We need a mini RC quadcopter for our pocket-money range, ready to fly, for beginners indoors. It's a cheap product, so every piece and every minute at the bench counts. We'd sell about 200,000 a year. The body should look like a warrior's helmet, to suit the range, and the pilot must be able to tell front from back in the air.

It goes in a tray with a well 75 mm square and 25 mm deep, propellers on, and it should weigh no more than 15 g. I want at least four minutes in the air and lift of one and a half times its own weight, so that it climbs out of trouble. It has to work with our present four-channel 2.4 GHz handset at 20 m. Charging should take 30 to 40 minutes from the USB lead we already buy. That lead brings plain 5 V on a two-pin PicoBlade plug, 1.25 mm pitch, with no electronics in it. The rotors must not be able to start while it's charging. It will hit walls and fall 1.5 m on to hard floors, and it should fly again, at worst with a new propeller that a parent can change without tools. A propeller jammed in hair or carpet mustn't burn anything out.

As you know, we mould small plastic parts and have our own circuit board line. Two things to design around. Our moulded walls and blades come out short if they're much under half a millimetre, apart from tapering edges, and small bores wander by up to 0.08 mm. And final assembly is a short bench of people with soldering irons, with nowhere to leave things while glue cures.

The designer's answer:

**What the brief comes down to**

- Lift: at 12 g all-up, each rotor carries 3 g in hover and must reach 4.5 g.
- Crash: a fall of 1.5 m arrives at √(2 × 9.81 × 1.5) = 5.4 m/s. If the craft gives 5 mm, which is my assumption, it stops at 5.4² / (2 × 0.005) ≈ 2,900 m/s², about 300 g.
- Bench: no curing glue and few loose pieces.

**Fitting four rotors into the tray**

1. The rotors stand on a 36 mm square with 31.5 mm propellers. That leaves 4.5 mm between discs and makes 36 + 31.5 = 67.5 mm overall. At each corner of the 75 mm well, 19.5 × √2 − 15.75 ≈ 12 mm stays free for a finger.

2. The largest discs with the same gap would be (75 − 4.5) / 2 = 35.25 mm. They would fill the well. For equal lift, torque grows with diameter: 0.21 × 35.25 / 31.5 = 0.235 mN·m, right at the motor's rated 0.24.

3. Direct drive. Gears could turn those larger discs more slowly, but ideal hover power falls only with diameter, by 11%. Small gears would lose about as much, and they add pieces.

**The circuit board is the airframe**

4. The electronics need a board anyway, so its arms carry the motors. A separate nylon frame loses. FR4 is about ten times stiffer, so nylon arms would need ∛10 ≈ 2.2 times the thickness and about 1.3 times the mass, with the board still to add.

5. The board is 1.0 mm FR4 with four copper layers, because tracks in the narrow arms have to run above one another. Each arm has a slot between two rails, 1.35 to 1.5 mm wide. The slots save about 0.3 g and take the canopy's hooks.

6. When the body lands first, each arm carries a 1.4 g motor with its holder and propeller: about 1.75 g, or 5.2 N at 300 g. Near the slot's inner end, 13.7 mm from the rotor axis, the deck still backs one rail. Counting both as free, 1.35 × 1 mm each, the modulus is 0.45 mm³ and the stress 5.2 × 13.7 / 0.45 ≈ 160 MPa. FR4 bears about 400 MPa. Flat on four feet, each foot takes 8.8 N, 16.7 mm from that section, and the stress is (8.8 × 16.7 − 5.2 × 13.7) / 0.45 ≈ 170 MPa. A landing on one foot can be worse: all 12 g stopped there at 300 g make 35 N, or about 1,140 MPa by the same sum, which would break the arm. The craft will tip and ease that, but only a drop test can show by how much. The arms must therefore become at least 1,140 / 400 ≈ 2.9 times as strong in bending, by a thicker board with cages, baskets and canopy hooks to suit, as the hooks and the canopy's skirt leave no room for rails that wide. The size has to be worked out and drop-tested, since stiffer arms give less, and the added weight costs flight time.

**Power for a rotor, and no more than the cell can give**

7. Each motor is a bought coreless brushed type, 6 × 12 mm with a 0.8 mm shaft in two bronze bushes.

| Each rotor | Needed | Available |
|---|---|---|
| Torque at 38,000 rpm | 0.21 mN·m | 0.24 rated, 0.38 peak |
| Voltage at 38,000 rpm | 2.75 V back EMF + 0.35 A × 1.6 Ω = 3.3 V | 3.7 V nominal, less under load and as the cell empties |
| Lift | 4.5 g | 5.6 g, an estimate |

8. The cell is a 100 mAh lithium polymer pouch: 0.37 Wh / 4.4 W = 0.084 h, about 5 minutes. A 70 mAh cell would save about 0.9 g but bring the time down to about 4 minutes, with no margin.

9. A blocked motor draws 3.7 / 1.6 = 2.3 A, and four would draw 9 A from a cell good for 2.5 A. The controller therefore pulses the motors in turn, holds each to a mean of 0.6 A and the total to 2.4 A, and stops a blocked rotor within 0.1 s.

10. The lead has no electronics, so the charger is on the board. It gives 0.2 A, twice the cell's capacity per hour, and the cell is bought with that rating. It reaches the cell through the power switch's off contact, so the rotors cannot start on charge.

**Holding a motor without glue or screws**

11. The motor needs a shoulder above and a floor below, and it could not enter a single moulding like that. So there are two: a cage pressed into the board's ring from above, and a basket pushed up the can from below. Their flanges close on the board. Two barbed legs on the cage pass through the ring and catch 0.35 mm under a band in the basket.

12. Crush ribs take up the scatter. They are 0.1 mm tight on the can, in the ring and on the propeller shaft, which is more than the 0.08 mm by which our bores wander. The widest bore leaves 0.02 mm, before the nylon relaxes, so the lasting grip has to be tested.

13. Each basket has a foot 7.2 mm below the board's top. It carries landings and leaves room for the motor's leads.

**Propellers that our presses can fill**

14. The blades are nylon, 0.5 to 0.55 mm thick over most of their length, tapering to 0.22 mm near the tail. Pitch falls from 25° at the root to 12° at the tip.

15. Rotors on one diagonal turn the same way, so two moulds serve all four. Each runs in blue for the front and white for the rear, which is meant to show the pilot the heading.

**The helmet**

16. The canopy is polypropylene, which stands repeated bending, with a general wall of 0.75 mm. Raised plates are hollowed from inside to keep the wall even. Four hooks pass through the arm slots and catch 0.5 to 0.6 mm under the outer rails.

**How the pieces are made at 200,000 a year**

- Frame board: etched, reflowed and routed on our board line. Inside corners have radii for the cutter.
- Canopy: injection moulded in a single pull, so every window shuts off between cavity and core.
- Cage: injection moulded nylon, with two side splits that part along the posts.
- Basket: injection moulded nylon, with one side pin for the eye in the foot.
- Propellers: injection moulded nylon.
- Cell pads: double-sided foam, die cut.
- Bought: motors, cell with protection circuit, slide switch, PicoBlade socket, aerial wire.

**Wires**

- Motor leads leave through the basket's floor and are soldered under the rails.
- The cell's leads run back over the cell to holes at the rear of the deck.
- The aerial is 30 mm of wire, about a quarter wave at 2.4 GHz. It curves back under the canopy, above the cell.

**Order of assembly**

1. Solder the switch under the board and the charge socket on top.
2. Press in the cages from above.
3. Push the motors up into them, like motors on one diagonal.
4. Thread the leads through the baskets, snap the baskets on and solder the leads.
5. Stick down the pads and the cell. Solder its leads and the aerial with the switch off.
6. Snap on the canopy.
7. Press on the propellers with the craft standing on its feet. That may take up to 25 N by estimate. On an unsupported arm it would mean 25 × 13.7 / 0.45 ≈ 760 MPa and break it.

For service, the canopy comes off with the propellers on, once their blades are turned clear of it. Whoever pulls a propeller has to hold its motor mounting, not the body, or the same 25 N can break the arm. A parent won't know that, so the stronger arms of point 6 must bear it: 760 / 2.9 ≈ 260 MPa.

**Check against the brief**

| Target | Verdict |
|---|---|
| 75 × 75 × 25 mm | Met: 67.5 × 67.5 × 22.5 mm |
| 15 g | 12 g estimated, more with the stronger arms; to be weighed |
| Lift 1.5 times weight | 4 × 5.6 / 12 = 1.9 estimated, less with the stronger arms and as the cell empties; to be tested |
| Four minutes | About 5 estimated, less with the stronger arms; to be tested |
| Charge in 30 to 40 minutes | 0.1 Ah / 0.2 A = 30 minutes before the final taper; to be tested |
| Our USB lead | Met: two-pin PicoBlade socket, 1.25 mm pitch, and the charger on the board |
| No start on charge | Met, by the switch circuit: it charges only when switched off, with the controller dead and the motors' gates pulled low |
| Handset at 20 m | To be tested, once the radio's protocol is matched to the handset |
| Fall of 1.5 m | Missed: the arms hold on paper in a flat fall, but not with the full 35 N on one foot; to be strengthened, then tested |
| Hitting walls | Not shown: the propellers reach past the frame and strike first; the load on blade and shaft has to be worked out, then tried |
| Propeller change without tools | Missed: press fit, 7 to 25 N estimated, which can break the present arms; to be tested on the stronger ones |
| Jammed propeller | Missed: current limit and cut-off by firmware only, with a cut-off that needs none to be added; to be tested |
| Front from back, helmet look | Helmet met. Heading not shown: turning blades cover only 2 × 4.3 / (2π × 9) = 15% of their circle at mid-span; to be judged in flight, and if the blue is too faint, the canopy's front needs colour |
| Moulding limits | Met in the main walls (canopy 0.75 mm, cage and basket about 0.6 mm) and blades (0.5 mm); the blade tips and the ends of the latch legs taper below half a millimetre |
| No curing glue | Met |
| Little bench work | Partly: no screws, but 11 wires, the switch and the socket are soldered by hand; the minutes this takes at 200,000 a year have to be worked out |
| Cheap | Not costed; pieces, moulds and bench time have to be priced before release |

Weak spots I accept:

- The blades are about an eighth of their chord thick, which costs lift. That is the price of filling them.
- A four-layer board costs more than a two-layer one.

Two I don't accept. The switch knob passes 0.1 mm under the canopy's hem, so flash there would rub, and a thin board could close the gap; the hem must be cut higher over the knob. And the current limit depends on firmware still to be written, and if that fails, a blocked motor goes on drawing 2.3 A. Each motor needs a cut-off that works without firmware, and fast: 2.3² × 1.6 = 8.5 W heats its 0.15 g of copper by about 150 °C a second. The cut-off's level and delay have to be worked out, because a sound motor also draws pulses of 2.3 A as it starts. The model below has neither this cut-off, nor the higher hem, nor the stronger arms, and it can't be released without all three.

design.py (build123d, millimetres) builds the pieces and their assembly, and ends with product, the parts list, where each made piece names the folder of its shop programs. Its other words: bodies: what moves as one, the first standing still; joins: how the copies of a body hold; joints: a tree, each at 0 in the pose drawn; holds_by: the pair that keeps a setting, or hand, or load; flexible: thin and springy; stops: copies that meet at the end of a range; cables: drawn only; order: each copy with the way it comes from, and how far; show: about six seconds of the product at work; yearly: how many are made in a year; spec: the ratings, loads, sizes and flows of such a product; drives: what moves each axis; balances: it walks, flies, swims or balances. Part 1 of 2:

FILE: design.py
"""Nano quadcopter. The pieces are drawn in the aircraft's frame: X forward, Y left, Z up from the top of the board."""
import math
from functools import cache

from build123d import *


# Aircraft
FRAME = 48  # side of the square that the ring points fill
ROTOR_PITCH = 36  # between neighbouring rotors
ARM = ROTOR_PITCH / math.sqrt(2)
DECK_Z = 7.2  # top of the board above the floor
HEADING = 225
ROTORS = {  # bearing of the arm, spin from above (1 anticlockwise), bearing of the blades
    "front left": (45, -1, 130),
    "front right": (-45, 1, 52),
    "rear right": (-135, -1, 131),
    "rear left": (135, 1, 63),
}

# Frame board
BOARD_T = 1.0
RING_R = (FRAME - ROTOR_PITCH) / 2
RING_POINT = 7.8  # the clipped corner, from the rotor axis
RING_FLAT = 1.7  # how far the two flats of the point run on past the round, where they end in a small shoulder
RING_BORE = 7.5
KEYWAY_W, KEYWAY_R = 2.9, 4.55  # key the cage by its legs and pass their barbs
ARM_EDGE = [(7, 4.1), (16.5, 3.45), (22.5, 3.9)]  # along and across the arm
SLOT_EDGE = [(11.1, 2.3), (16.5, 1.95), (20.6, 2.25)]  # its inner end leaves the canopy's hooks room to spring free
SLOT_R, BLEND_R, ROUTER_R = 0.7, 2.5, 0.6
DECK_EDGE = [(15, 3.2), (11.9, 7.3), (6, 9.4), (-6, 9.4), (-11.5, 7), (-14.2, 5), (-14.6, 3.6), (-15.8, 3.2)]  # left half, nose to tail

# Coreless motor 6 x 12
MOTOR_D, MOTOR_L, MOTOR_Z = 6, 12, 7.6  # MOTOR_Z: its front face
SHAFT_D, SHAFT_OUT = 0.8, 5
NOSE_D, NOSE_H = 2.2, 0.3
CAN_T = 0.3
SLEEVE_D, SLEEVE_L = 2.0, 8.2
BUSH_D, BUSH_L, BUSH_PLAY = 1.5, 1.2, 0.04
MAGNET_D, MAGNET_L = 4.2, 7.4
WINDING_D, WINDING_T, WINDING_L = 5.1, 0.3, 8
ROTOR_HUB_Z, ROTOR_HUB_T = -8.5, 0.6
COMMUTATOR_D, COMMUTATOR_L = 1.4, 1.7
CAP_L, CAP_FLOOR, BRUSH_T = 2.5, 0.9, 0.15
TERMINAL_Y = 0.9  # where the leads leave the cap
MOTOR_OHMS, MOTOR_AMPS = 1.6, 0.6  # of the winding, and the mean current to which the board limits each motor

# Motor cage. Its spigot is pressed into the ring; cage and basket are both pressed on the can, until the board is tight between their flanges.
CAGE_D, CAGE_TOP, CAGE_EDGE_R = 7.4, 8.2, 0.7
CAGE_BORE = MOTOR_D + 0.1  # between the ribs
CAN_GRIP = 0.1  # by which the crush ribs of cage and basket are tighter than the can
LIP_HOLE = 4
FLANGE_D, FLANGE_T, FLANGE_ROOT = 9.7, 0.6, 0.8  # thick at its rim and at the tube
CAGE_WINDOW_W, CAGE_WINDOW_Z, CAGE_WINDOW_R, CAGE_POST_W = 4.8, (1.2, 6.0), 0.4, 4.3
COLLAR_PAD_D, COLLAR_PAD_Z = 1.3, 6.8  # the round pad over each window
POST_PIP_D, POST_PIP_Z = 0.6, 6.2
SPIGOT_D, SPIGOT_L, SPIGOT_GAP = RING_BORE - 0.2, BOARD_T - 0.1, 4.2  # the gap frees the legs
SPIGOT_GRIP, SPIGOT_RIB_R = 0.1, 1  # four crush ribs, so much larger than the ring's bore
LEG_W, LEG_END, LEG_ROOT_R = KEYWAY_W - 0.3, -4.1, 0.25
LEG_INNER = (3.3, 3.42, 3.62)  # at root, barb and tip: the legs stand off the can, and spring in toward it
LEG_OUTER = (4.15, 4.0, 3.95)  # likewise: they taper, to bend evenly
BARB_R, BARB_Z, BARB_LAND = 4.38, -3.1, 0.15
BARB_PLAY = 0.1  # lets the barbs catch on the thickest board
SPLIT_LEAN = 0.04  # fall across faces that lie along the mould's pull

# Motor basket
BASKET_D, BASKET_Z = 7.4, -5.3
BASKET_BORE, BASKET_FLOOR = MOTOR_D + 0.15, MOTOR_Z - MOTOR_L - 0.2
BASKET_FLANGE_D = 9.6
BASKET_HOLE = 3.4  # for the leads
BASKET_RIB_R, BASKET_RIB_Z = 0.5, -2  # four crush ribs on the can, at their full height from there down
BAND_INNER, BAND_Z = LEG_OUTER[1] + 0.03, BARB_Z + BARB_PLAY  # the barbs catch under this band of the wall
BAND_R = 4.68  # the wall swells to an oval that bridges the legs and guards the barbs from fingers
BASKET_WINDOW_W, BASKET_WINDOW_Z = 3.1, -4.5
FOOT_X, FOOT_W = 2.4, 3.0  # FOOT_X: its inner face
EYE_W, EYE_H, EYE_Z = 1.2, 0.9, -6.0

# Propeller
HUB_Z, HUB_TOP, BLADE_Z = 8.3, 15.3, 13.0
HUB_D, DOME_D, DOME_Z = 3.0, 3.2, (12.1, 13.8)
HUB_BORE, HUB_LEAD_IN = SHAFT_D + 0.06, 0.25  # the bore between the ribs
SHAFT_GRIP, SHAFT_GRIP_L = 0.1, 0.8  # three crush ribs, deep enough to grip in the widest moulding, and short enough to go on and off by hand
HUB_SEAT, HUB_VENT = MOTOR_Z + SHAFT_OUT, 0.5  # the shaft's end stops on the step to the vent
BLADE = [
    (0.8, 2.3, 25, 0, 1.2), (2, 2.3, 25, 0, 0.75), (3.5, 3.0, 24, 0.1, 0.6), (6, 3.9, 21, 0.2, 0.55), (9, 4.3, 17, 0.25, 0.55),
    (12, 3.9, 14, 0.2, 0.5), (14, 3.1, 13, 0.1, 0.5), (15.1, 2.1, 12, 0, 0.45), (15.6, 1.2, 12, 0, 0.35), (15.75, 0.6, 12, 0, 0.24)]
BLADE_CAMBER, BLADE_EDGE = 0.045, 0.22  # camber as a share of the chord; the thickness just ahead of the rounded tail
AEROFOIL = [(0.03, 0.3), (0.12, 0.9), (0.33, 1), (0.6, 1), (0.85, 0.55), (0.97, 0)]  # share of the chord behind the nose, and how full the section is there

# Canopy. A facet is a point on it, and the bearing and rise of its outward normal; the left half is given.
WALL = 0.75
HEM_Z = -1.2  # chin and ears hang past the board
STOCK_Z = -4  # the outer bodies run down to here, and the room trims them
MASK = {
    "chin": ((16.4, 0, 0), 5, 3),
    "lower corner": ((14.6, 5.6, 1.2), 37, 2),
    "corner": ((14.6, 5.6, 1.2), 37, 13),
    "jaw": ((12, 8.2, 0), 68, 5),
    "side": ((2, 9.6, 0), 86, 3),
    "lip": ((15.4, 0, 7.0), 5, 44),
    "cheek": ((5, 6.2, 10.3), 26, 66),
    "vents": ((5, 6.2, 10.4), 55, 46),
    "brow": ((3, 3, 11.3), 90, 79),
    "temple": ((-1.7, 7.3, 9.3), 130, 63),
    "back": ((-2.6, 0, 4), 180, 4)}
BRIDGE = [((8.3, 0, 11.0), 46, 57), ((12.4, 0, 9.1), 0, 55), ((14.4, 0, 7.8), 0, 10), ((5, 0, 11.8), 90, 76), ((2, 0, 11), 180, 10), ((8, 3.6, 9), 80, 10)]  # between the cheeks
FOREHEAD = [((5.3, 0, 12.0), 80, 68), ((8.3, 0, 11.3), 52, 59), ((8.4, 0.9, 11.0), 38, 25), ((3, 0, 12), 180, 30), ((4, 5, 10), 90, 20)]
BROW = [((5.4, 0, 12.05), 150, 77), ((5.55, 0, 12.05), 20, 40), ((3, 6.6, 10.8), 90, 35), ((1.5, 0, 11), 180, 10)]
CREST = [((5.0, 0, 12.35), 70, 61), ((5.0, 0, 12.35), 38, 30), ((0.8, 0, 13.15), 140, 62), ((2.4, 3.3, 11), 100, 20), ((-0.8, 0, 12), 180, 10)]
CREST_POCKET = [*CREST, ((0, 2.3, 11), 90, 15)]  # cores the crest
BEAD_W = 0.55
BEADS = {  # the crest of each, from point to point
    "cheek": [(13.85, 3.9, 7.3), (10, 4.85, 8.95), (4, 6.35, 10.95)],
    "corner": [(13.6, 4.0, 7.45), (11.1, 7.3, 6.35)],
    "inner brow": [(1.8, 2.85, 11.8), (0.2, 5.3, 10.95), (-1.45, 7.75, 9.5)],
    "outer brow": [(2.4, 3.2, 11.5), (0.7, 5.75, 10.8), (-1.1, 8.5, 9.25)]}
NOSE_RIDGE = [((8.3, 0, 11.4), 0, 62), ((5.3, 0, 11.9), 0, 80), ((9, 0.85, 10.9), 90, 12), ((12.8, 0, 9), 0, 10), ((4.5, 0, 12), 180, 10)]
NOSE_PLATE = [((14.2, 0, 8.3), 0, 62), ((14.3, 0, 8.2), 0, 20), ((14.2, 1.75, 8.1), 106, 15), ((12.1, 0, 9), 180, 10)]
NOSE_STEPS = [(13.0, 9.3, 0.55), (13.65, 8.95, 0.8)]  # front, top, half width
CHEEK_STEPS = [(6.1, 3.2, 10.85), (7.3, 3.0, 10.35), (8.7, 2.8, 9.85), (10.3, 2.6, 9.25), (11.9, 2.4, 8.6)]  # upper inner front corner
STEP_SWEEP, STEP_FALL = 14, 7
STEP_JOG_AT, STEP_JOG = 1.5, 0.25  # the outer half of each step is set back
ARCHES = [(10.6, 4.6, 8.35, 8.2), (8.5, 5.1, 9.1, 8.55), (6.4, 5.6, 9.8, 8.7), (4.4, 6.05, 10.35, 8.8)]  # x, inner y, top, outer y
LAST_VENT = (2.3, 6.45, 10.4, 8.85)  # likewise, for the wall behind it
ARCH_T = 1.0
SKULL = [  # z, back, front, half width, fullness
    (STOCK_Z, -15.1, 5, 9.3, 3.5), (0, -14.75, 5, 9.15, 3.4), (3.5, -14.3, 5, 8.95, 3.3), (6.5, -13.6, 4.6, 8.6, 3.1), (8.7, -12.4, 3.8, 7.9, 2.9),
    (10.3, -10.7, 2.8, 6.6, 2.7), (11.4, -8.9, 1.8, 4.8, 2.45), (12.1, -7.1, 0.4, 2.9, 2.25), (12.45, -5.4, -1.2, 1.3, 2)]
CROWN = [(0.6, 12.8, 0.8), (-1.5, 13.0, 1.1), (-4.5, 12.9, 1.15), (-6.7, 12.4, 1.1), (-8.9, 11.5, 1.0), (-10.8, 9.9, 0.9)]  # x, top, half width
VENT_PAD = [((-5, 5.5, 11.45), 105, 56), ((-8.2, 5.5, 10.7), 145, 51), ((-6, 8.2, 8), 93, 8), ((-4.2, 6, 10), 5, 15), ((-11.6, 6, 8), 172, 4), ((-7, 4.3, 11), -88, 20)]
TOP_WINDOW = [(1.6, 2.75), (-3.9, 1.8), (-4.3, 3.0), (-3.7, 3.4), (-4.2, 7.0), (-1.5, 7.5)]
EYE_SLOT = [(8.3, 0.9), (7.2, 2.55), (11.7, 1.95), (12.0, 0.85)]
REAR_VENTS = [[(-6.1, 5.4), (-8.0, 5.0), (-8.1, 6.6), (-7.0, 6.8)], [(-9.0, 4.9), (-10.1, 4.8), (-10.1, 6.6), (-9.1, 6.7)]]
CORNER_WINDOW = (14.1, 5.95, 2.7, (1.3, 6.2))  # middle in plan, width, sill and head
SIDE_PLATES = {  # y of the face at the board, and the outline (x, z, radius), front to back
    "front plate": (9.95, [(9.7, STOCK_Z, 0), (9.4, 4.0, 1.2), (6.6, 4.5, 3), (1.5, 2.3, 0.5), (1.3, STOCK_Z, 0)]),
    "top plate": (10.1, [(-1.8, STOCK_Z, 0), (-2.1, 7.9, 0.8), (-4.5, 7.3, 1.5), (-5.8, 4.6, 1), (-6.1, STOCK_Z, 0)]),
    "big plate": (10.5, [(4.5, STOCK_Z, 0), (4.1, 6.2, 1.2), (0.3, 6.4, 5), (-6.1, 3.5, 1), (-6.6, 1.2, 2), (-6.8, STOCK_Z, 0)]),
    "back plate": (11.1, [(-2, STOCK_Z, 0), (-2.3, 1.8, 0.5), (-4, 2.9, 1), (-5.9, 2.3, 0.8), (-6.1, STOCK_Z, 0)]),
    "block": (11.1, [(5.5, STOCK_Z, 0), (5.3, 2.4, 0.3), (2, 2.4, 0.3), (1.8, STOCK_Z, 0)]),
    "ear base": (11.5, [(4.6, STOCK_Z, 0), (4.2, 4.9, 2), (0.4, 5.1, 2.5), (-2.3, 2.0, 3), (-2.6, STOCK_Z, 0)]),
    "ear cap": (11.3, [(1.5, STOCK_Z, 0), (1.2, 5.65, 0.3), (-0.6, 5.4, 1.2), (-1.7, 3.9, 0.5), (-1.95, STOCK_Z, 0)]),
    "ear": (12.1, [(3.5, STOCK_Z, 0), (3.3, 4.3, 1.5), (0.6, 4.1, 2), (-1.1, 1.8, 2), (-1.3, STOCK_Z, 0)])}
HOOK_LUG = (10.3, [(-8.0, STOCK_Z, 0), (-8.2, 1.9, 0.5), (-10, 1.9, 0.6), (-10.2, STOCK_Z, 0)])
PLATE_LEAN, PLATE_ROOT, POCKET_ROOT = 2, 8.4, 7  # each plate is hollowed from inside to an even wall
FIN_Y = (7.8, 9.3)
FIN = [(-1.5, STOCK_Z, 0), (-1.8, 8.5, 0.5), (-3.6, 8.5, 0.8), (-7.9, 5.9, 0.5), (-14.8, 8.2, 0.6), (-16.1, 5.9, 0.6), (-16.3, STOCK_Z, 0)]
FIN_REBATE = (8.4, [(-8.3, 5.45), (-16.3, 8.0), (-16.3, 9), (-8.1, 9)])  # along its inner top edge: y of its wall, and its outline
FIN_POCKET = (FIN_Y[1], [*FIN[:3], (-10.2, 4.5, 1), (-10.5, STOCK_Z, 0)])  # cores its root
FIN_UNDERSIDE = [(-12.45, 2.6), (-16.7, 6.3)]
HOOK_ALONG, HOOK_W, HOOK_T = 13.1, 1.4, 1.1
HOOK_ACROSS, HOOK_TOP, HOOK_END, HOOK_BARB = 2.0, 1.7, -3.1, 0.65
HOOK_PLAY = 0.2  # over each barb, for the scatter of board and moulding
ARM_CLEAR = 4.1  # half width of the skirt's notch over an arm
SKIRT_RELIEF = [(7.5, 12), (6.6, 13), (4.05, 10.45)]  # beside the board the sides spring in 0.8 as the hooks pass

# Cell, pads, socket, switch, aerial
CELL_VOLTS = 3.7
CELL_L, CELL_W, CELL_T, CELL_X = 17, 14, 6.5, -9.7  # the body of a 651420, which is 20 long over its seal; CELL_X: its back
CELL_EDGE_R, CELL_END_R = 1.5, 0.9
SEAL_L, SEAL_W, SEAL_T = 3, 10, 0.2  # the flange where the tabs leave the pouch
TAPE_L, TAPE_W, TAPE_T = 4.5, 12.4, 5.6  # the taped end, with the protection circuit on the seal
PAD_L, PAD_W, PAD_T, PAD_R, PAD_X, PAD_Y = 12, 3, 1.2, 0.5, -0.7, 5.2
SOCKET_L, SOCKET_W, SOCKET_H, SOCKET_X = 5.5, 4.25, 3.5, -16.4  # Molex PicoBlade 53048-0210; SOCKET_X: its mouth
SOCKET_PITCH, SOCKET_PIN_X, SOCKET_HOLE = 1.25, 4.45, 0.5
SWITCH_L, SWITCH_W, SWITCH_H, SWITCH_Y = 6.7, 2.6, 1.4, -7.2  # MK-12C02 on the PCM12 footprint, under the right edge
SWITCH_KNOB = 2.5  # it reaches out under the hem of the ear, where a fingertip meets it
SWITCH_PEG_X, SWITCH_PEG_Y, SWITCH_HOLE, SWITCH_TRAVEL = 1.5, 0.33, 0.9, 1.5
SWITCH_PINS = (2.25, -0.75, -2.25)
CELL_LEAD_D, CELL_HOLE, CELL_HOLES = 0.8, 0.9, {"plus": (-12.5, 4.3), "minus": (-12.5, -4.3)}
MOTOR_LEAD_D, MOTOR_PAD = 0.5, (18.2, 2.76)  # the pads under the rails, along and across the arm
LEAD_SLACK = {("rear left", "black"): 2.3}  # spare length that stands out as a loop
AERIAL_D, AERIAL_HOLE = 0.7, 0.8
AERIAL = [(13.7, 0, -BOARD_T), (13.7, 0, 1), (13.3, 0.2, 4.7), (10.7, 0.6, 7.7), (6.5, 0.7, 9.5), (1, 0.4, 10.3), (-5, -0.5, 10.4), (-8.6, -1.2, 9.5)]  # a quarter wave


def heading(bearing, rise=0):
    b, r = math.radians(bearing), math.radians(rise)
    return Vector(math.cos(b) * math.cos(r), math.sin(b) * math.cos(r), math.sin(r))


def rounded_outline(corners):
    """A face through the corners (u, v, radius); a radius is cut down to what its two sides have room for."""
    points, count = [Vector(u, v) for u, v, _ in corners], len(corners)
    ways = [(points[(k + 1) % count] - points[k]).normalized() for k in range(count)]
    wanted = [corners[k][2] * math.tan(math.radians(ways[k - 1].get_angle(ways[k])) / 2) for k in range(count)]
    room = [0.95 * (points[(k + 1) % count] - points[k]).length / max(wanted[k] + wanted[(k + 1) % count], 1e-9) for k in range(count)]
    back = [wanted[k] * min(1, room[k - 1], room[k]) for k in range(count)]
    with BuildSketch(mode=Mode.PRIVATE) as outline:
        with BuildLine():
            for k in range(count):
                if back[k]:
                    TangentArc(points[k] - ways[k - 1] * back[k], points[k] + ways[k] * back[k], tangent=ways[k - 1])
                Line(points[k] + ways[k] * back[k], points[(k + 1) % count] - ways[k] * back[(k + 1) % count])
        make_face()
    return outline.sketch.face()


def revolved(profile):
    """A solid of revolution about Z through the corners (r, z, radius)."""
    with BuildPart(mode=Mode.PRIVATE) as turned:
        revolve(Plane.XZ * rounded_outline(profile), Axis.Z)
    return turned.part


def ribbed(bore, across, start, full):
    """The bore with three flats, which leave crush ribs that rise from start to their full height, where they touch a circle of that size."""
    flats = across / 2
    with BuildPart(mode=Mode.PRIVATE) as core:
        for z, radius in ((start - 1, flats + 1), (start, flats + 0.15), (full, flats), (HUB_TOP + 1, flats)):
            with BuildSketch(Plane.XY.offset(z)):
                RegularPolygon(radius, 3, major_radius=False, rotation=180)
        loft(ruled=True)
        add(bore, mode=Mode.INTERSECT)
    return core.part


def both_sides(shape):
    return [shape, shape.mirror(Plane.XZ)]


# ---------------------------------------------------------------- frame board
def arm_band(edge):
    with BuildSketch(mode=Mode.PRIVATE) as band:
        with BuildLine():
            other = [(u, -w) for u, w in edge]
            ThreePointArc(edge)
            ThreePointArc(other)
            Line(edge[0], other[0])
            Line(edge[-1], other[-1])
        make_face()
    return band.sketch


@cache
def board_outline():
    tangent = RING_R / math.sqrt(2)
    clip, back = 2 * tangent - RING_POINT, RING_FLAT / math.sqrt(2)
    point = [(RING_POINT, clip), (tangent - back, tangent + back), (0, tangent)]
    with BuildSketch(mode=Mode.PRIVATE) as arm:
        add(arm_band(ARM_EDGE))
        with Locations((ARM, 0)):
            Circle(RING_R)
            Polygon(*point, *[(u, -w) for u, w in point[::-1]], align=None)
        fillet(arm.vertices().filter_by_position(Axis.X, ARM - RING_R + 0.5, ARM - 2), BLEND_R)
        fillet([v for v in arm.vertices() if ARM < v.X < ARM + tangent - back - 0.05], ROUTER_R)
    with BuildSketch(mode=Mode.PRIVATE) as slot:
        add(arm_band(SLOT_EDGE))
        fillet(slot.vertices(), SLOT_R)
    with BuildSketch(mode=Mode.PRIVATE) as board:
        Polygon(*DECK_EDGE, *[(x, -y) for x, y in DECK_EDGE[::-1]], align=None)
        with PolarLocations(0, 4, 45):
            add(arm.sketch)
        fillet([v for v in board.vertices() if math.hypot(v.X, v.Y) < ARM - 8], ROUTER_R)
        with PolarLocations(0, 4, 45):
            add(slot.sketch, mode=Mode.SUBTRACT)
        with PolarLocations(ARM, 4, 45):
            Circle(RING_BORE / 2, mode=Mode.SUBTRACT)
            RectangleRounded(KEYWAY_W, 2 * KEYWAY_R, 0.5, mode=Mode.SUBTRACT)
    return board.sketch


def make_frame_board():
    with BuildPart() as board:
        extrude(board_outline(), BOARD_T)
        with Locations((0, 0, BOARD_T)):
            with Locations(*[(SOCKET_X + SOCKET_PIN_X, side * SOCKET_PITCH / 2) for side in (1, -1)]):
                Hole(SOCKET_HOLE / 2)
            with Locations(*[(side * SWITCH_PEG_X, SWITCH_Y - SWITCH_PEG_Y) for side in (1, -1)]):
                Hole(SWITCH_HOLE / 2)
            with Locations(*CELL_HOLES.values()):
                Hole(CELL_HOLE / 2)
            with Locations(AERIAL[0][:2]):
                Hole(AERIAL_HOLE / 2)
    return board.part


# ---------------------------------------------------------------- canopy
def faceted(facets, inset=0.0, radius=0.0, symmetric=True, floor=STOCK_Z):
    """A convex body inside the facets, with its edges rounded."""
    with BuildPart(mode=Mode.PRIVATE) as body:
        with Locations((0, 0, floor + radius)):
            Box(FRAME, FRAME, FRAME, align=(Align.CENTER, Align.CENTER, Align.MIN))
        for (x, y, z), bearing, rise in facets:
            for side in (1, -1) if symmetric and bearing % 180 else (1,):
                normal = heading(side * bearing, rise)
                split(bisect_by=Plane(Vector(x, side * y, z) - normal * (inset + radius), z_dir=normal), keep=Keep.BOTTOM)
        if radius:
            offset(amount=radius, kind=Kind.ARC)
    return body.part


def contour(z, back, front, half, fullness):
    turns = [math.radians(a) for a in range(0, 360, 15)]
    bulge = lambda v: math.copysign(abs(v) ** (2 / fullness), v) if abs(v) > 1e-9 else 0
    points = [((back + front) / 2 + (front - back) / 2 * bulge(math.cos(t)), half * bulge(math.sin(t)), z) for t in turns]
    run = [0]
    for k in range(len(points)):
        run.append(run[-1] + (1.7 if k % 6 in (0, 5) else 1))
    return Face(Wire(Edge.make_spline(points, periodic=True, parameters=run)))


def skull(inset=0.0):
    """The domed back of the helmet, or the room inside it."""
    rows = []
    for k, (z, back, front, half, fullness) in enumerate(SKULL):
        below, above = SKULL[max(k - 1, 0)], SKULL[min(k + 1, len(SKULL) - 1)]
        lean = math.atan2(below[3] - above[3], above[0] - below[0])
        side = inset * min(1.15 * math.cos(lean), 1.03)
        rows.append(contour(z - inset * math.sin(lean), back + side, front - side, half - side, fullness))
    with BuildPart(mode=Mode.PRIVATE) as dome:
        loft(rows)
    return dome.part


def crown():
    """The band that runs back from the crest between the top windows."""
    with BuildPart(mode=Mode.PRIVATE) as band:
        loft([Plane.YZ.offset(x) * rounded_outline([(-half - 1.6, top - 1.6, 0), (-half, top - 0.1, 0.6), (0, top, 3), (half, top - 0.1, 0.6), (half + 1.6, top - 1.6, 0)])
              for x, top, half in CROWN])
    return band.part


def side_plate(y, outline):
    """A plate on the left side, its face leaning in toward the top."""
    face = Plane((0, y, 0), x_dir=(1, 0, 0), z_dir=heading(-90, -PLATE_LEAN))
    with BuildPart(mode=Mode.PRIVATE) as plate:
        extrude(face * rounded_outline(outline), y - PLATE_ROOT, dir=(0, -1, 0))
        fillet(plate.faces().sort_by(Axis.Y)[-1].edges().filter_by(lambda e: e.center().Z > STOCK_Z + 0.1), 0.25)
    return plate.part


def plate_pocket(y, outline):
    """The hollow behind such a plate."""
    with BuildPart(mode=Mode.PRIVATE) as pocket:
        with BuildSketch(Plane((0, y - WALL, 0), x_dir=(1, 0, 0), z_dir=heading(-90, -PLATE_LEAN))):
            add(rounded_outline(outline))
            offset(amount=-WALL)
        extrude(amount=y - WALL - POCKET_ROOT, dir=(0, -1, 0))
    return pocket.part


def fin():
    with BuildPart(mode=Mode.PRIVATE) as blade:
        extrude(Plane.XZ.offset(-FIN_Y[0] + 1) * rounded_outline(FIN), 4, dir=(0, 1, 0))
        for y, bearing in zip(FIN_Y, (-90, 90)):
            split(bisect_by=Plane((0, y, 0), z_dir=heading(bearing, 1)), keep=Keep.BOTTOM)
        fillet([e for side in (0, -1) for e in blade.faces().sort_by(Axis.Y)[side].edges() if e.center().Z > STOCK_Z + 0.1], 0.35)
        y, outline = FIN_REBATE
        extrude(Plane((0, y, outline[0][1]), x_dir=(1, 0, 0), z_dir=heading(-90, 3)) * rounded_outline([(x, z - outline[0][1], 0) for x, z in outline]), 2, dir=(0, -1, 0), mode=Mode.SUBTRACT)
    return blade.part


def arch(x, inner, top, outer):
    """One rib of the row of vents."""
    with BuildPart(mode=Mode.PRIVATE) as rib:
        profile = rounded_outline([(inner - 0.6, top - 3.6, 0), (inner - 0.3, top - 0.9, 0.5), (inner + 1.1, top + 0.3, 1.6), (outer - 0.25, top - 0.8, 2.2), (outer + 0.1, top - 3.6, 0)])
        extrude(Plane.YZ.offset(x - 1) * profile, 2, dir=(1, 0, 0))
        for way in (0, 180):
            split(bisect_by=Plane(Vector(x, 0, top) + heading(way) * (ARCH_T / 2 - 0.1), z_dir=heading(way, 4)), keep=Keep.BOTTOM)
        fillet([e for side in (0, -1) for e in rib.faces().sort_by(Axis.X)[side].edges() if e.center().Z > top - 3.5], 0.25)
    return rib.part


def bead(points):
    """A raised line that follows the skin."""
    ways = [Vector(b) - Vector(a) for a, b in zip(points, points[1:])]
    whole = Vector(points[-1]) - Vector(points[0])
    bearing, facets = math.degrees(math.atan2(whole.Y, whole.X)), []
    for point, run in zip(points, ways):
        facets.append((point, bearing, 90 + math.degrees(math.atan2(run.Z, math.hypot(run.X, run.Y)))))
    for side in (90, -90):
        facets.append((Vector(points[len(points) // 2]) + heading(bearing + side) * BEAD_W / 2, bearing + side, 5))
    facets += [(points[-1], bearing, 10), (points[0], bearing + 180, 10)]
    return faceted(facets, radius=0.2, symmetric=False, floor=min(z for _, _, z in points) - 1.2)


def cheek_step(x, y, z):
    """A tread that runs out from the bridge into the bead of the cheek."""
    a, b = (Vector(point) for point in BEADS["cheek"][1:])
    tread = Plane((x, y, z), x_dir=heading(STEP_SWEEP), z_dir=heading(90 + STEP_SWEEP, 90 - STEP_FALL))
    plan = [(0, 0, 0.2), (0, STEP_JOG_AT, 0.2), (-STEP_JOG, STEP_JOG_AT + 1.5 * STEP_JOG, 0.5), (-STEP_JOG, 5, 0.2), (-1.6, 5, 0.2), (-1.6, 0, 0.2)]
    with BuildPart(mode=Mode.PRIVATE) as step:
        extrude(tread * rounded_outline(plan), 1, dir=-tread.z_dir, taper=-STEP_FALL - 3)
        fillet(step.faces().sort_by(Axis(tread.origin, tread.z_dir))[-1].edges(), 0.12)
        split(bisect_by=Plane(a, z_dir=(b - a).cross(Vector(0, 0, 1))), keep=Keep.BOTTOM)
    return step.part


def nose_step(front, top, half):
    return faceted([((front, 0, top), 0, 82), ((front, 0, top), 0, 20), ((front, half, top), 80, 15), ((front - 1.8, 0, top), 180, 10)], radius=0.15, floor=top - 2)


def shaft_through(plan, radius=0.25):
    """A window that the cavity's steel forms from above."""
    with BuildPart(mode=Mode.PRIVATE) as steel:
        extrude(Plane.XY.offset(3) * rounded_outline([(x, y, 0) for x, y in plan]), 11, taper=-0.6)
        fillet([e for e in steel.edges() if e.length > 10.5], radius)
    return steel.part


def vent_plans():
    """The slots between the arches."""
    half = ARCH_T / 2 + 0.06
    return [[(a[0] - half, a[1] + 0.85), (b[0] + half, b[1] + 0.55), (b[0] + half, b[3] - 0.55), (a[0] - half, a[3] - 0.5)] for a, b in zip(ARCHES, [*ARCHES[1:], LAST_VENT])]


def corner_window():
    x, y, width, (sill, head) = CORNER_WINDOW
    across = Plane((x, y, 0), x_dir=heading(MASK["corner"][1] + 90), z_dir=heading(MASK["corner"][1]))
    with BuildPart(mode=Mode.PRIVATE) as opening:
        outline = [(-width / 2, sill, 0.5), (width / 2, sill, 0.5), (width / 2, head - 0.7, 0.3), (-width / 2, head, 0.3)]
        extrude(across * rounded_outline(outline), 2.2, both=True)
    return opening.part


def hook_places():
    """On the left side, in the slot of each arm: X points at the outer rail, Y lies along the arm."""
    return [Location(heading(arm) * HOOK_ALONG + heading(toward) * HOOK_ACROSS, (0, 0, toward)) for arm, toward in ((45, 135), (135, 45))]


def hook(pocket=False):
    """A peg on a lug of the skirt, with a barb that catches under the rail. As a pocket it includes the steel over the barb."""
    under, root = -BOARD_T - HOOK_PLAY, -2 * HOOK_T
    tip = [(-HOOK_T + 0.15, HOOK_END, 0.2), (-0.2, HOOK_END, 0.2), (HOOK_BARB, under - 0.5, 0), (HOOK_BARB, under, 0)]
    steel = [(HOOK_BARB + 0.1, 0.5, 0), (-HOOK_T - 0.05, 0.5, 0)]
    lug = [(0, under, 0), (-0.05, HOOK_TOP, 0.6), (root, HOOK_TOP + 0.1, 0), (root, HOOK_END, 0)]
    with BuildPart(mode=Mode.PRIVATE) as peg:
        extrude(Plane.XZ * rounded_outline(tip + steel if pocket else tip[1:] + lug), HOOK_W / 2, both=True)
    return peg.part


def middle_features():
    return [crown(), *[faceted(facets, radius=0.2, floor=7) for facets in (BRIDGE, FOREHEAD, CREST, NOSE_RIDGE, NOSE_PLATE)], faceted(BROW, radius=0.2, floor=9.5), *[nose_step(*step) for step in NOSE_STEPS]]


def side_features():
    return [*[cheek_step(*step) for step in CHEEK_STEPS], *[arch(*rib) for rib in ARCHES], fin(),
            *[bead(points) for points in BEADS.values()], faceted(VENT_PAD, radius=0.4, symmetric=False, floor=4),
            *[side_plate(*plate) for plate in (*SIDE_PLATES.values(), HOOK_LUG)], *[place * hook() for place in hook_places()]]


def side_windows():
    return [*[shaft_through(plan) for plan in (TOP_WINDOW, EYE_SLOT, *REAR_VENTS, *vent_plans())], corner_window()]


@cache
def canopy_skin():
    """The solid helmet with its hooks, less the windows."""
    with BuildPart() as skin:
        add(faceted(MASK.values(), radius=WALL, floor=STOCK_Z - 1))
        add(skull())
        add(middle_features())
        split(bisect_by=Plane.XZ, keep=Keep.BOTTOM)
        add(side_features())
        add(side_windows(), mode=Mode.SUBTRACT)
        mirror(about=Plane.XZ)
    return skin.part


@cache
def canopy_room():
    """All that lies inside and under the canopy."""
    with BuildPart() as room:
        with Locations((0, 0, HEM_Z)):
            Box(2 * FRAME, 2 * FRAME, 12, align=(Align.CENTER, Align.CENTER, Align.MAX))
        # the skirt stands on the arms and on the tail of the deck
        side = SKIRT_RELIEF + [(-x, y) for x, y in SKIRT_RELIEF[::-1]]
        with BuildSketch(Plane.XY.offset(HEM_Z)):
            Polygon(*side, *[(-x, -y) for x, y in side], align=None)
            with PolarLocations(ARM / 2, 4, 45):
                Rectangle(ARM, 2 * ARM_CLEAR)
            with Locations((-ARM / 2, 0)):
                Rectangle(ARM / 2, 2 * DECK_EDGE[2][1] + 1)
        extrude(amount=-HEM_Z, taper=5)
        add(faceted(MASK.values(), inset=WALL))
        add(skull(WALL))
        add([faceted(facets, inset=WALL, floor=6) for facets in (BRIDGE, CREST_POCKET)])
        add(both_sides(faceted(VENT_PAD, inset=WALL, symmetric=False)))
        add([side for plate in (*SIDE_PLATES.values(), FIN_POCKET) for side in both_sides(plate_pocket(*plate))])
        # under the fins
        (x1, z1), (x2, z2) = FIN_UNDERSIDE
        with BuildPart(mode=Mode.PRIVATE) as wedge:
            extrude(Plane.XZ.offset(-FIN_Y[0] + 1) * rounded_outline([(x1 + 0.2, HEM_Z - 1, 0), (x1, z1, 0.5), (x2, z2, 0), (x2 - 0.5, HEM_Z - 1, 0)]), 4, dir=(0, 1, 0))
            for y, bearing in ((FIN_Y[0] - 0.4, -90), (FIN_Y[1] + 0.4, 90)):
                split(bisect_by=Plane((0, y, 0), z_dir=heading(bearing, 3)), keep=Keep.BOTTOM)
        add(both_sides(wedge.part))
        # doorway for the charge socket
        with BuildSketch(Plane.XY.offset(-1)):
            with Locations((SKULL[1][1] + 0.5, 0)):
                Rectangle(3, SOCKET_W + 1)
        extrude(amount=SOCKET_H + 1.3, taper=3)
        # the corner windows are shut off on a slant, from the inner edge of the sill to the outer edge of the head
        point, bearing, rise = MASK["corner"]
        slant = Plane(Vector(point) - heading(bearing) * (WALL + 0.05), z_dir=heading(bearing, 3))
        add(both_sides(corner_window().split(slant, keep=Keep.BOTTOM)))
        for place in hook_places():
            add(both_sides(place * hook(pocket=True)), mode=Mode.SUBTRACT)
    return room.part


def make_canopy():
    with BuildPart() as canopy:
        add(canopy_skin())
        add(canopy_room(), mode=Mode.SUBTRACT)
    return canopy.part


# ---------------------------------------------------------------- motor pod: origin on the rotor axis, X outward along the arm
def cage_bore():
    """The ribbed seat of the motor, with a lead-in and the hole in the lip."""
    r = CAGE_BORE / 2
    seat = revolved([(0, -SPIGOT_L, 0), (r + 0.2, -SPIGOT_L, 0), (r + 0.03, -SPIGOT_L + 0.3, 0), (r, MOTOR_Z, 0),
                     (LIP_HOLE / 2 + 0.02, MOTOR_Z, 0), (LIP_HOLE / 2, CAGE_TOP, 0), (0, CAGE_TOP, 0)])
    return ribbed(seat, MOTOR_D - CAN_GRIP, -0.4, FLANGE_T)


def leg_room():
    """What lies between the two legs."""
    root, barb, tip = LEG_INNER
    with BuildPart(mode=Mode.PRIVATE) as room:
        add(revolved([(0, LEG_END, 0), (tip, LEG_END, 0), (barb, BARB_Z, 0), (root, 0, LEG_ROOT_R), (0, 0, 0)]))
        Box(SPIGOT_GAP, FLANGE_D, MOTOR_L, mode=Mode.INTERSECT)
    return room.part


def cage_window():
    """It runs straight out from the can, and opens wide at the sides of the posts."""
    near, post, far = CAGE_WINDOW_W / 2, CAGE_POST_W / 2, FLANGE_D / 2
    with BuildPart(mode=Mode.PRIVATE) as window:
        with BuildSketch(Plane.XZ):
            with Locations((0, sum(CAGE_WINDOW_Z) / 2)):
                Rectangle(CAGE_D, CAGE_WINDOW_Z[1] - CAGE_WINDOW_Z[0])
        extrude(amount=far, taper=-1)
        half = [(near - 0.05, 0, 0), (near, 0.1 - post, 0.2), (CAGE_D / 2, -post - 0.1, 0), (CAGE_D / 2, -far, 0)]
        extrude(rounded_outline(half + [(-x, y, r) for x, y, r in half[::-1]]), CAGE_TOP, dir=(0, 0, 1), mode=Mode.INTERSECT)
        sill_and_head = [e for end in (0, -1) for e in window.faces().sort_by(Axis.Z)[end].edges()]
        fillet([e for e in sill_and_head if 0.1 < -e.center().Y < post + 0.2], CAGE_WINDOW_R)
    return window.part


def make_motor_cage():
    r, spigot, rib, (root, neck, tip) = CAGE_D / 2, SPIGOT_D / 2, SPIGOT_RIB_R, LEG_OUTER
    with BuildPart() as cage:
        add(revolved([(0, -SPIGOT_L, 0), (spigot - 0.2, -SPIGOT_L, 0), (spigot - 0.03, -SPIGOT_L + 0.3, 0), (spigot, 0, 0), (FLANGE_D / 2, 0, 0), (FLANGE_D / 2, FLANGE_T - 0.05, 0.2),
                      (r, FLANGE_ROOT, 0.4), (r - 0.05, CAGE_TOP - SPLIT_LEAN, CAGE_EDGE_R), (LIP_HOLE / 2, CAGE_TOP, 0), (0, CAGE_TOP, 0)]))
        # crush ribs on the spigot, each with a lead-in
        crush_rib = revolved([(0, -SPIGOT_L, 0), (rib - 0.37, -SPIGOT_L, 0), (rib, -SPIGOT_L + 0.35, 0), (rib, 0, 0), (0, 0, 0)])
        with PolarLocations((RING_BORE + SPIGOT_GRIP) / 2 - rib, 4, 45):
            add(crush_rib.rotate(Axis.Z, 180))
        Box(SPIGOT_GAP, FLANGE_D, BOARD_T, align=(Align.CENTER, Align.CENTER, Align.MAX), mode=Mode.SUBTRACT)
        # two legs, which key it in the board and carry the barbs for the basket
        legs = revolved([(0, LEG_END, 0), (tip, LEG_END, 0), (BARB_R, BARB_Z - BARB_LAND, 0), (BARB_R, BARB_Z, 0), (neck, BARB_Z, 0), (root, 0, LEG_ROOT_R),
                         (root + 2 * LEG_ROOT_R, 0, 0), (root + 2 * LEG_ROOT_R, FLANGE_T / 2, 0), (0, FLANGE_T / 2, 0)])
        add(legs & Box(LEG_W, FLANGE_D, MOTOR_L, mode=Mode.PRIVATE))
        with BuildSketch(Plane.XZ):
            with Locations((0, COLLAR_PAD_Z)):
                Circle(COLLAR_PAD_D / 2)
        extrude(amount=r + 0.03, both=True)
        with Locations(*[(side * (r - POST_PIP_D / 3), 0, POST_PIP_Z) for side in (1, -1)]):
            Sphere(POST_PIP_D / 2, rotation=(0, 0, 90))
        add([cage_bore(), leg_room()], mode=Mode.SUBTRACT)
        add(both_sides(cage_window()), mode=Mode.SUBTRACT)
    return cage.part


def foot():
    """A round-ended tab that carries the outer wall down to the floor."""
    r, half = BASKET_D / 2, FOOT_W / 2
    with BuildPart(mode=Mode.PRIVATE) as tab:
        outline = [(-half - 0.1, BASKET_FLOOR, 0), (-half, -DECK_Z, 1.3), (half, -DECK_Z, 1.3), (half + 0.1, BASKET_FLOOR, 0)]
        extrude(Plane.YZ * rounded_outline(outline), r, dir=(1, 0, 0))
        split(bisect_by=Plane((FOOT_X, 0, -DECK_Z), z_dir=heading(180, -2)), keep=Keep.BOTTOM)
        add(revolved([(0, BASKET_FLOOR, 0), (r - 0.05, BASKET_FLOOR, 0), (r - 0.12, -DECK_Z - 0.1, 0), (0, -DECK_Z - 0.1, 0)]), mode=Mode.INTERSECT)
    return tab.part


def foot_eye(length=2):
    with BuildPart(mode=Mode.PRIVATE) as eye:
        with BuildSketch(Plane.YZ.offset(FOOT_X - 0.3)):
            with Locations((0, EYE_Z)):
                SlotOverall(EYE_W, EYE_H)
        extrude(amount=length, taper=-1)
    return eye.part


def basket_swell():
    """An oval that bridges the legs, and runs out beside the windows as two guards on each side."""
    r = BASKET_D / 2
    with BuildPart(mode=Mode.PRIVATE) as swell:
        for z, along, across in ((-BOARD_T - FLANGE_T / 2, r - 0.02, BAND_R + 0.05), (BARB_Z - 0.4, r - 0.06, BAND_R), (BASKET_Z + 0.5, r - 0.1, r - 0.08)):
            with BuildSketch(Plane.XY.offset(z)):
                Ellipse(along, across)
        loft(ruled=True)
        with BuildSketch(Plane.XY.offset(BAND_Z)):
            Rectangle(BASKET_WINDOW_W + 0.02, 2 * BASKET_FLANGE_D)
        extrude(amount=BASKET_Z - BAND_Z, taper=-1, mode=Mode.SUBTRACT)
    return swell.part


@cache
def basket_skin():
    r, top = BASKET_D / 2, -BOARD_T
    with BuildPart() as skin:
        add(revolved([(0, top, 0), (BASKET_FLANGE_D / 2, top, 0), (BASKET_FLANGE_D / 2 - 0.02, top - FLANGE_T, 0), (r + 0.08, top - FLANGE_T, 0), (r - 0.02, BASKET_Z, 0.5), (0, BASKET_Z, 0)]))
        add(basket_swell())
        add(foot())
    return skin.part


@cache
def basket_room():
    top, floor, bore, rib = -BOARD_T, BASKET_FLOOR, BASKET_BORE / 2, BASKET_RIB_R
    with BuildPart() as room:
        add(revolved([(0, top + 1, 0), (bore + 0.3, top + 1, 0), (bore + 0.3, top, 0), (bore + 0.04, top - 0.3, 0), (bore, floor, 0), (BASKET_HOLE / 2, floor, 0), (BASKET_HOLE / 2 - 0.05, BASKET_Z - 0.2, 0), (0, BASKET_Z - 0.2, 0)]))
        # crush ribs, each with a lead-in
        crush_rib = revolved([(0, floor - 0.1, 0), (rib, floor - 0.1, 0), (rib, BASKET_RIB_Z, 0), (rib - 0.25, top - 0.3, 0), (0, top - 0.3, 0)])
        with PolarLocations((MOTOR_D - CAN_GRIP) / 2 + rib, 4, 45):
            add(crush_rib, mode=Mode.SUBTRACT)
        # ways for the legs, which break out below the band as windows
        ways = revolved([(0, top + 1, 0), (BAND_INNER + 0.25, top + 1, 0), (BAND_INNER + 0.25, top, 0), (BAND_INNER + 0.1, top - 0.5, 0), (BAND_INNER, BAND_Z, 0),
                         (BASKET_D / 2 + 0.03, BASKET_WINDOW_Z, 0), (0, BASKET_WINDOW_Z, 0)])
        with BuildPart(mode=Mode.PRIVATE) as slot:
            with BuildSketch(Plane.XY.offset(BASKET_WINDOW_Z - 0.5)):
                Rectangle(BASKET_WINDOW_W - 0.1, BASKET_FLANGE_D)
            extrude(amount=MOTOR_L / 2, taper=-1)
        add(ways & slot.part)
    return room.part


def make_motor_basket():
    with BuildPart() as basket:
        add(basket_skin())
        add([basket_room(), foot_eye()], mode=Mode.SUBTRACT)
    return basket.part


def blade_section(radius, width, pitch, setback, thick, spin):
    """A cambered aerofoil that tapers to its tail; the leading edge is the high one."""
    under, over = ([(s, 4 * BLADE_CAMBER * width * s * (1 - s) + side * (BLADE_EDGE + (thick - BLADE_EDGE) * full) / 2) for s, full in AEROFOIL] for side in (-1, 1))
    points = []
    for share, height in [*under[2::-1], (0, 0), *over, (1, 0), *under[:2:-1]]:
        ahead = width * (0.5 - share) - setback
        points.append((radius, spin * ahead, BLADE_Z + ahead * math.tan(math.radians(pitch)) + height))
    return Face(Wire(Edge.make_spline(points, periodic=True, parameters=list(range(len(points) + 1)))))


def propeller(spin):
    bore, vent = HUB_BORE / 2, HUB_VENT / 2
    with BuildPart() as prop:
        blade = loft([blade_section(*station, spin) for station in BLADE], mode=Mode.PRIVATE)
        with BuildSketch(Plane.XZ):
            with BuildLine():
                Polyline((DOME_D / 2, DOME_Z[1]), (DOME_D / 2, DOME_Z[0]), (HUB_D / 2, DOME_Z[0] - 0.3), (HUB_D / 2 - 0.04, HUB_Z), (vent, HUB_Z), (vent, HUB_TOP))
                TangentArc((DOME_D / 2, DOME_Z[1]), (vent, HUB_TOP), tangent=(0, 1))
            make_face()
        revolve(axis=Axis.Z)
        with PolarLocations(0, 2):
            add(blade)
        seat = revolved([(0, HUB_Z, 0), (bore + HUB_LEAD_IN, HUB_Z, 0), (bore, HUB_Z + HUB_LEAD_IN, 0), (bore, HUB_SEAT, 0), (0, HUB_SEAT, 0)])
        add(ribbed(seat, SHAFT_D - SHAFT_GRIP, HUB_Z + HUB_LEAD_IN, HUB_SEAT - SHAFT_GRIP_L), mode=Mode.SUBTRACT)
    return prop.part


def make_propeller_cw():
    return propeller(-1)


def make_propeller_ccw():
    return propeller(1)


# ---------------------------------------------------------------- coreless motor: origin on its front face
def tube(outer, inner, top, length):
    return revolved([(inner / 2, top, 0), (outer / 2, top, 0), (outer / 2, top - length, 0), (inner / 2, top - length, 0)])


def make_motor_can():
    """The drawn steel can with the sleeve that carries magnet and bushes."""
    r, inner = MOTOR_D / 2, MOTOR_D / 2 - CAN_T
    with BuildPart() as can:
        add(revolved([(BUSH_D / 2, NOSE_H, 0), (NOSE_D / 2, NOSE_H, 0.15), (NOSE_D / 2, 0, 0), (r, 0, 0.4), (r, -MOTOR_L, 0), (inner, -MOTOR_L, 0), (inner, -CAN_T, 0),
                      (SLEEVE_D / 2, -CAN_T, 0), (SLEEVE_D / 2, -SLEEVE_L, 0), (BUSH_D / 2, -SLEEVE_L, 0)]))
    return can.part


def make_motor_magnet():
    with BuildPart() as magnet:
        add(tube(MAGNET_D, SLEEVE_D, MAGNET_L - SLEEVE_L, MAGNET_L))
    return magnet.part


def make_motor_bush():
    with BuildPart() as bush:
        add(tube(BUSH_D, SHAFT_D + BUSH_PLAY, BUSH_L, BUSH_L))
    return bush.part


def make_motor_brush_cap():
    r, top, floor = MOTOR_D / 2 - CAN_T, CAP_L - MOTOR_L, CAP_FLOOR - MOTOR_L
    with BuildPart() as cap:
        add(revolved([(0, -MOTOR_L, 0), (r, -MOTOR_L, 0), (r, top, 0), (r - 0.6, top, 0), (r - 0.6, floor, 0), (0, floor, 0)]))
        with Locations((0, 0, (top + floor) / 2)):
            with PolarLocations(COMMUTATOR_D / 2 + BRUSH_T / 2 + 0.01, 2):
                with Locations((0, r / 3)):
                    Box(BRUSH_T, r, 0.5)  # brushes
    return cap.part


def make_motor_shaft():
    with BuildPart() as shaft:
        add(revolved([(0, SHAFT_OUT, 0), (SHAFT_D / 2, SHAFT_OUT, 0.15), (SHAFT_D / 2, CAP_FLOOR - MOTOR_L + 0.05, 0.25), (0, CAP_FLOOR - MOTOR_L + 0.05, 0)]))
    return shaft.part


def make_motor_winding():
    """The self-supporting coil on its hub, with the commutator."""
    foot = ROTOR_HUB_Z - ROTOR_HUB_T
    with BuildPart() as winding:
        add(tube(WINDING_D, WINDING_D - 2 * WINDING_T, foot + WINDING_L, WINDING_L))
        add(tube(WINDING_D - WINDING_T, SHAFT_D, ROTOR_HUB_Z, ROTOR_HUB_T))
        add(tube(COMMUTATOR_D, SHAFT_D, foot, COMMUTATOR_L))
    return winding.part


# ---------------------------------------------------------------- cell and small electrics
def make_cell_pouch():
    with BuildPart() as pouch:
        with BuildSketch(Plane.YZ):
            add(rounded_outline([(-CELL_W / 2, 0, 1), (CELL_W / 2, 0, 1), (CELL_W / 2, CELL_T, CELL_EDGE_R), (-CELL_W / 2, CELL_T, CELL_EDGE_R)]))
        extrude(amount=CELL_L)
        fillet([e for end in (0, -1) for e in pouch.faces().sort_by(Axis.X)[end].edges()], CELL_END_R)
        with Locations((CELL_L - CELL_END_R, 0, 0)):
            Box(SEAL_L + CELL_END_R, SEAL_W, SEAL_T, align=(Align.MIN, Align.CENTER, Align.MIN))
    return pouch.part


def make_cell_taped_end():
    with BuildPart() as end:
        for x, width, high in ((CELL_L, TAPE_W + 0.6, TAPE_T), (CELL_L + TAPE_L, TAPE_W, TAPE_T - 1.2)):
            with BuildSketch(Plane.YZ.offset(x)):
                with Locations((0, high / 2 + SEAL_T)):
                    RectangleRounded(width, high, 0.4 * high)
        loft()
        fillet(end.faces().sort_by(Axis.X)[-1].edges(), 0.8)
    return end.part


def make_cell_pad():
    with BuildPart() as pad:
        with BuildSketch():
            RectangleRounded(PAD_L, PAD_W, PAD_R)
        extrude(amount=PAD_T)
    return pad.part


def make_charge_socket():
    """Its mouth is at the origin and opens toward -X."""
    depth, pin = SOCKET_PIN_X - 0.5, SOCKET_HOLE - 0.1
    with BuildPart() as socket:
        Box(SOCKET_L - 1.4, SOCKET_W, SOCKET_H, align=(Align.MIN, Align.CENTER, Align.MIN))
        with GridLocations(0, SOCKET_W - 0.85, 1, 2):
            Box(SOCKET_L, 0.85, SOCKET_H / 2, align=(Align.MIN, Align.CENTER, Align.MIN))
        with Locations((0, 0, 0.6)):
            Box(depth - 0.6, SOCKET_W - 1, SOCKET_H - 1.1, align=(Align.MIN, Align.CENTER, Align.MIN), mode=Mode.SUBTRACT)
            Box(depth - 1.6, SOCKET_PITCH, SOCKET_H, align=(Align.MIN, Align.CENTER, Align.MIN), mode=Mode.SUBTRACT)  # keys the plug
        with GridLocations(0, SOCKET_PITCH, 1, 2):
            with Locations((1, 0, SOCKET_H / 2)):
                Box(SOCKET_PIN_X - 0.7, pin + 0.1, 0.3, align=(Align.MIN, Align.CENTER, Align.CENTER))
            with Locations((SOCKET_PIN_X, 0, SOCKET_H / 2)):
                Cylinder(pin / 2, SOCKET_H / 2 + BOARD_T + 0.5, align=(Align.CENTER, Align.CENTER, Align.MAX))
    return socket.part

def make_switch_case():
    """It hangs under z = 0, with the slider toward -Y."""
    hang = (Align.CENTER, Align.CENTER, Align.MAX)
    with BuildPart() as case:
        with Locations((0, -0.3, 0)):
            Box(SWITCH_L, SWITCH_W, SWITCH_H, align=hang)
        with Locations((0, -0.3, -SWITCH_H / 2)):
            Box(2.6 + SWITCH_TRAVEL, 1.66, 0.86, mode=Mode.SUBTRACT)
            with Locations((0, -SWITCH_W / 2)):
                Box(1.4 + SWITCH_TRAVEL, SWITCH_W / 2, 0.86, mode=Mode.SUBTRACT)
        with Locations(*[(x, 1.45, 0) for x in SWITCH_PINS]):
            Box(0.4, 1.1, 0.15, align=hang)
        with Locations(*[(side * (SWITCH_L / 2 + 0.2), y, 0) for side in (1, -1) for y in (0.75, -1.35)]):
            Box(0.6, 0.5, 0.15, align=hang)
        with Locations(*[(side * SWITCH_PEG_X, -SWITCH_PEG_Y, 0) for side in (1, -1)]):
            Cylinder(SWITCH_HOLE / 2 - 0.05, 0.5, align=(Align.CENTER, Align.CENTER, Align.MIN))
    return case.part


def make_switch_slider():
    with BuildPart() as slider:
        with Locations((0, -0.3, -SWITCH_H / 2)):
            Box(2.6, 1.6, 0.8)
            Box(1.3, SWITCH_W / 2 + SWITCH_KNOB, 0.8, align=(Align.CENTER, Align.MAX, Align.CENTER))
        chamfer(slider.edges().filter_by(Axis.Z).group_by(Axis.Y)[0], 0.2)
    return slider.part


def make_aerial():
    with BuildPart() as aerial:
        with BuildLine() as path:
            Line(AERIAL[:2])
            Spline(AERIAL[1:], tangents=((0, 0, 1), (-1, -0.2, -0.4)))
        with BuildSketch(Plane(AERIAL[0])):
            Circle(AERIAL_D / 2)
        sweep(path=path.line)
    return aerial.part


# ---------------------------------------------------------------- places
CRAFT = Location((0, 0, DECK_Z), (0, 0, HEADING))
PODS = [CRAFT * Rot(0, 0, arm) * Pos(ARM, 0, 0) for arm, _, _ in ROTORS.values()]
MOTORS = [pod * Pos(0, 0, MOTOR_Z) for pod in PODS]
PROPELLERS = [pod * Rot(0, 0, blades - arm) for pod, (arm, _, blades) in zip(PODS, ROTORS.values())]
PROPELLER_NAMES = ["Blue propeller CW-1", "Blue propeller CCW-1", "White propeller CW-1", "White propeller CCW-1"]
CELL = CRAFT * Pos(CELL_X, 0, PAD_T)
SWITCH = CRAFT * Pos(0, SWITCH_Y, -BOARD_T)


def at(place, *point):
    return [round(v, 3) for v in (place * Pos(*point)).position]


def way(place, *direction):
    return [round(v, 3) for v in ((place * Pos(*direction)).position - place.position).normalized()]


def lead(place, d, colour, points):
    return {"d": d, "finish": f"{colour} plastic", "through": [["frame", at(place, *p), way(place, *t)] for p, t in points]}


def motor_lead(pod, side, colour, slack):
    """Down through the basket's floor, round its edge, and up to its pad under a rail."""
    cap, pad = MOTOR_Z - MOTOR_L, (MOTOR_PAD[0] - ARM, side * MOTOR_PAD[1], -BOARD_T - MOTOR_LEAD_D / 2)
    return lead(pod, MOTOR_LEAD_D, colour, [
        ((0, side * TERMINAL_Y, cap), (0, 0, -1)), ((-1.8, side * 1.4, cap - 1.8), (-1, side * 0.5, 0)),
        ((-3.8 - slack * 0.6, side * (2.4 + slack / 5), cap + 0.3 + slack / 4), (-0.15 - slack / 12, side * 0.05, 1)), (pad, (-1, 0, 0))])


def cell_lead(pole, colour, front, middle):
    """Out of the taped end, back over the cell, and down into its hole in the deck."""
    (x, y), over = CELL_HOLES[pole], PAD_T + CELL_T + CELL_LEAD_D
    drift = (y - middle) / 7
    return lead(CRAFT, CELL_LEAD_D, colour, [
        ((CELL_X + CELL_L + 3.2, front, PAD_T + TAPE_T - 0.5), (-0.5, 0, 1)), ((CELL_X + CELL_L - 0.6, front, over), (-1, 0, 0)), ((-1, middle, over), (-1, 0, 0)),
        ((CELL_X + 1.2, y - 2.6 * drift, over), (-1, drift, 0)), ((CELL_X - 1.5, y - 0.4 * drift, over - 2.8), (-0.25, drift / 4, -1)), ((x, y, -BOARD_T / 2), (0, 0, -1))])


def copies(*names):
    return [f"{name}-{k}" for name in names for k in range(1, 5)]


def motor_parts(k):
    return [f"Motor {part}-{k}" for part in ("can", "magnet", "brush cap", "shaft", "winding")] + [f"Motor bush-{2 * k - 1}", f"Motor bush-{2 * k}"]


if __name__ == "__main__":
    cage, basket, cw, ccw, pad = make_motor_cage(), make_motor_basket(), make_propeller_cw(), make_propeller_ccw(), make_cell_pad()
    can, magnet, bush, brush_cap, shaft, winding = make_motor_can(), make_motor_magnet(), make_motor_bush(), make_motor_brush_cap(), make_motor_shaft(), make_motor_winding()
    assembly = Compound(children=[
        CRAFT * Pos(0, 0, -BOARD_T) * make_frame_board(),  # Frame board-1
        CRAFT * make_canopy(),  # Canopy-1
        *[pod * cage for pod in PODS],  # Motor cage
        *[pod * basket for pod in PODS],  # Motor basket
        *[motor * can for motor in MOTORS],  # Motor can
        *[motor * magnet for motor in MOTORS],  # Motor magnet
        *[motor * Pos(0, 0, z) * bush for motor in MOTORS for z in (NOSE_H - BUSH_L, -SLEEVE_L)],  # Motor bush
        *[motor * brush_cap for motor in MOTORS],  # Motor brush cap
        *[motor * shaft for motor in MOTORS],  # Motor shaft
        *[motor * winding for motor in MOTORS],  # Motor winding
        PROPELLERS[0] * cw,  # Blue propeller CW-1
        PROPELLERS[1] * ccw,  # Blue propeller CCW-1
        PROPELLERS[2] * cw,  # White propeller CW-1
        PROPELLERS[3] * ccw,  # White propeller CCW-1
        *[CRAFT * Pos(PAD_X, side * PAD_Y, 0) * pad for side in (1, -1)],  # Cell pad
        CELL * make_cell_pouch(),  # Cell pouch-1
        CELL * make_cell_taped_end(),  # Cell taped end-1
        CRAFT * Pos(SOCKET_X, 0, 0) * make_charge_socket(),  # Charge socket-1
        SWITCH * make_switch_case(),  # Power switch case-1
        SWITCH * Pos(SWITCH_TRAVEL / 2, 0, 0) * make_switch_slider(),  # Power switch slider-1
        CRAFT * make_aerial(),  # Aerial-1
    ])

MOTOR = f"coreless brushed DC motor 0612, 6 x 12 mm, shaft 0.8 x 5, {CELL_VOLTS} V, {MOTOR_AMPS} A, 50000 rpm unloaded, winding {MOTOR_OHMS} ohm, stall {CELL_VOLTS / MOTOR_OHMS:.1f} A"
BATTERY = f"lithium polymer pouch cell 651420 for models, {CELL_VOLTS} V, 0.1 Ah, 25 C, fast charge at 0.2 A, with protection circuit and leads"
SLIDE_SWITCH = "slide switch SPDT, surface mount, MK-12C02 with 2.5 mm knob, 0.3 A"
SPINS = {f"{name} rotor": spin for name, (_, spin, _) in ROTORS.items()}


def turns(*counts):
    return {rotor: 360 * spin * count for (rotor, spin), count in zip(SPINS.items(), counts)}


product = {
    "name": "Nano quadcopter drone",
    "yearly": 200000,
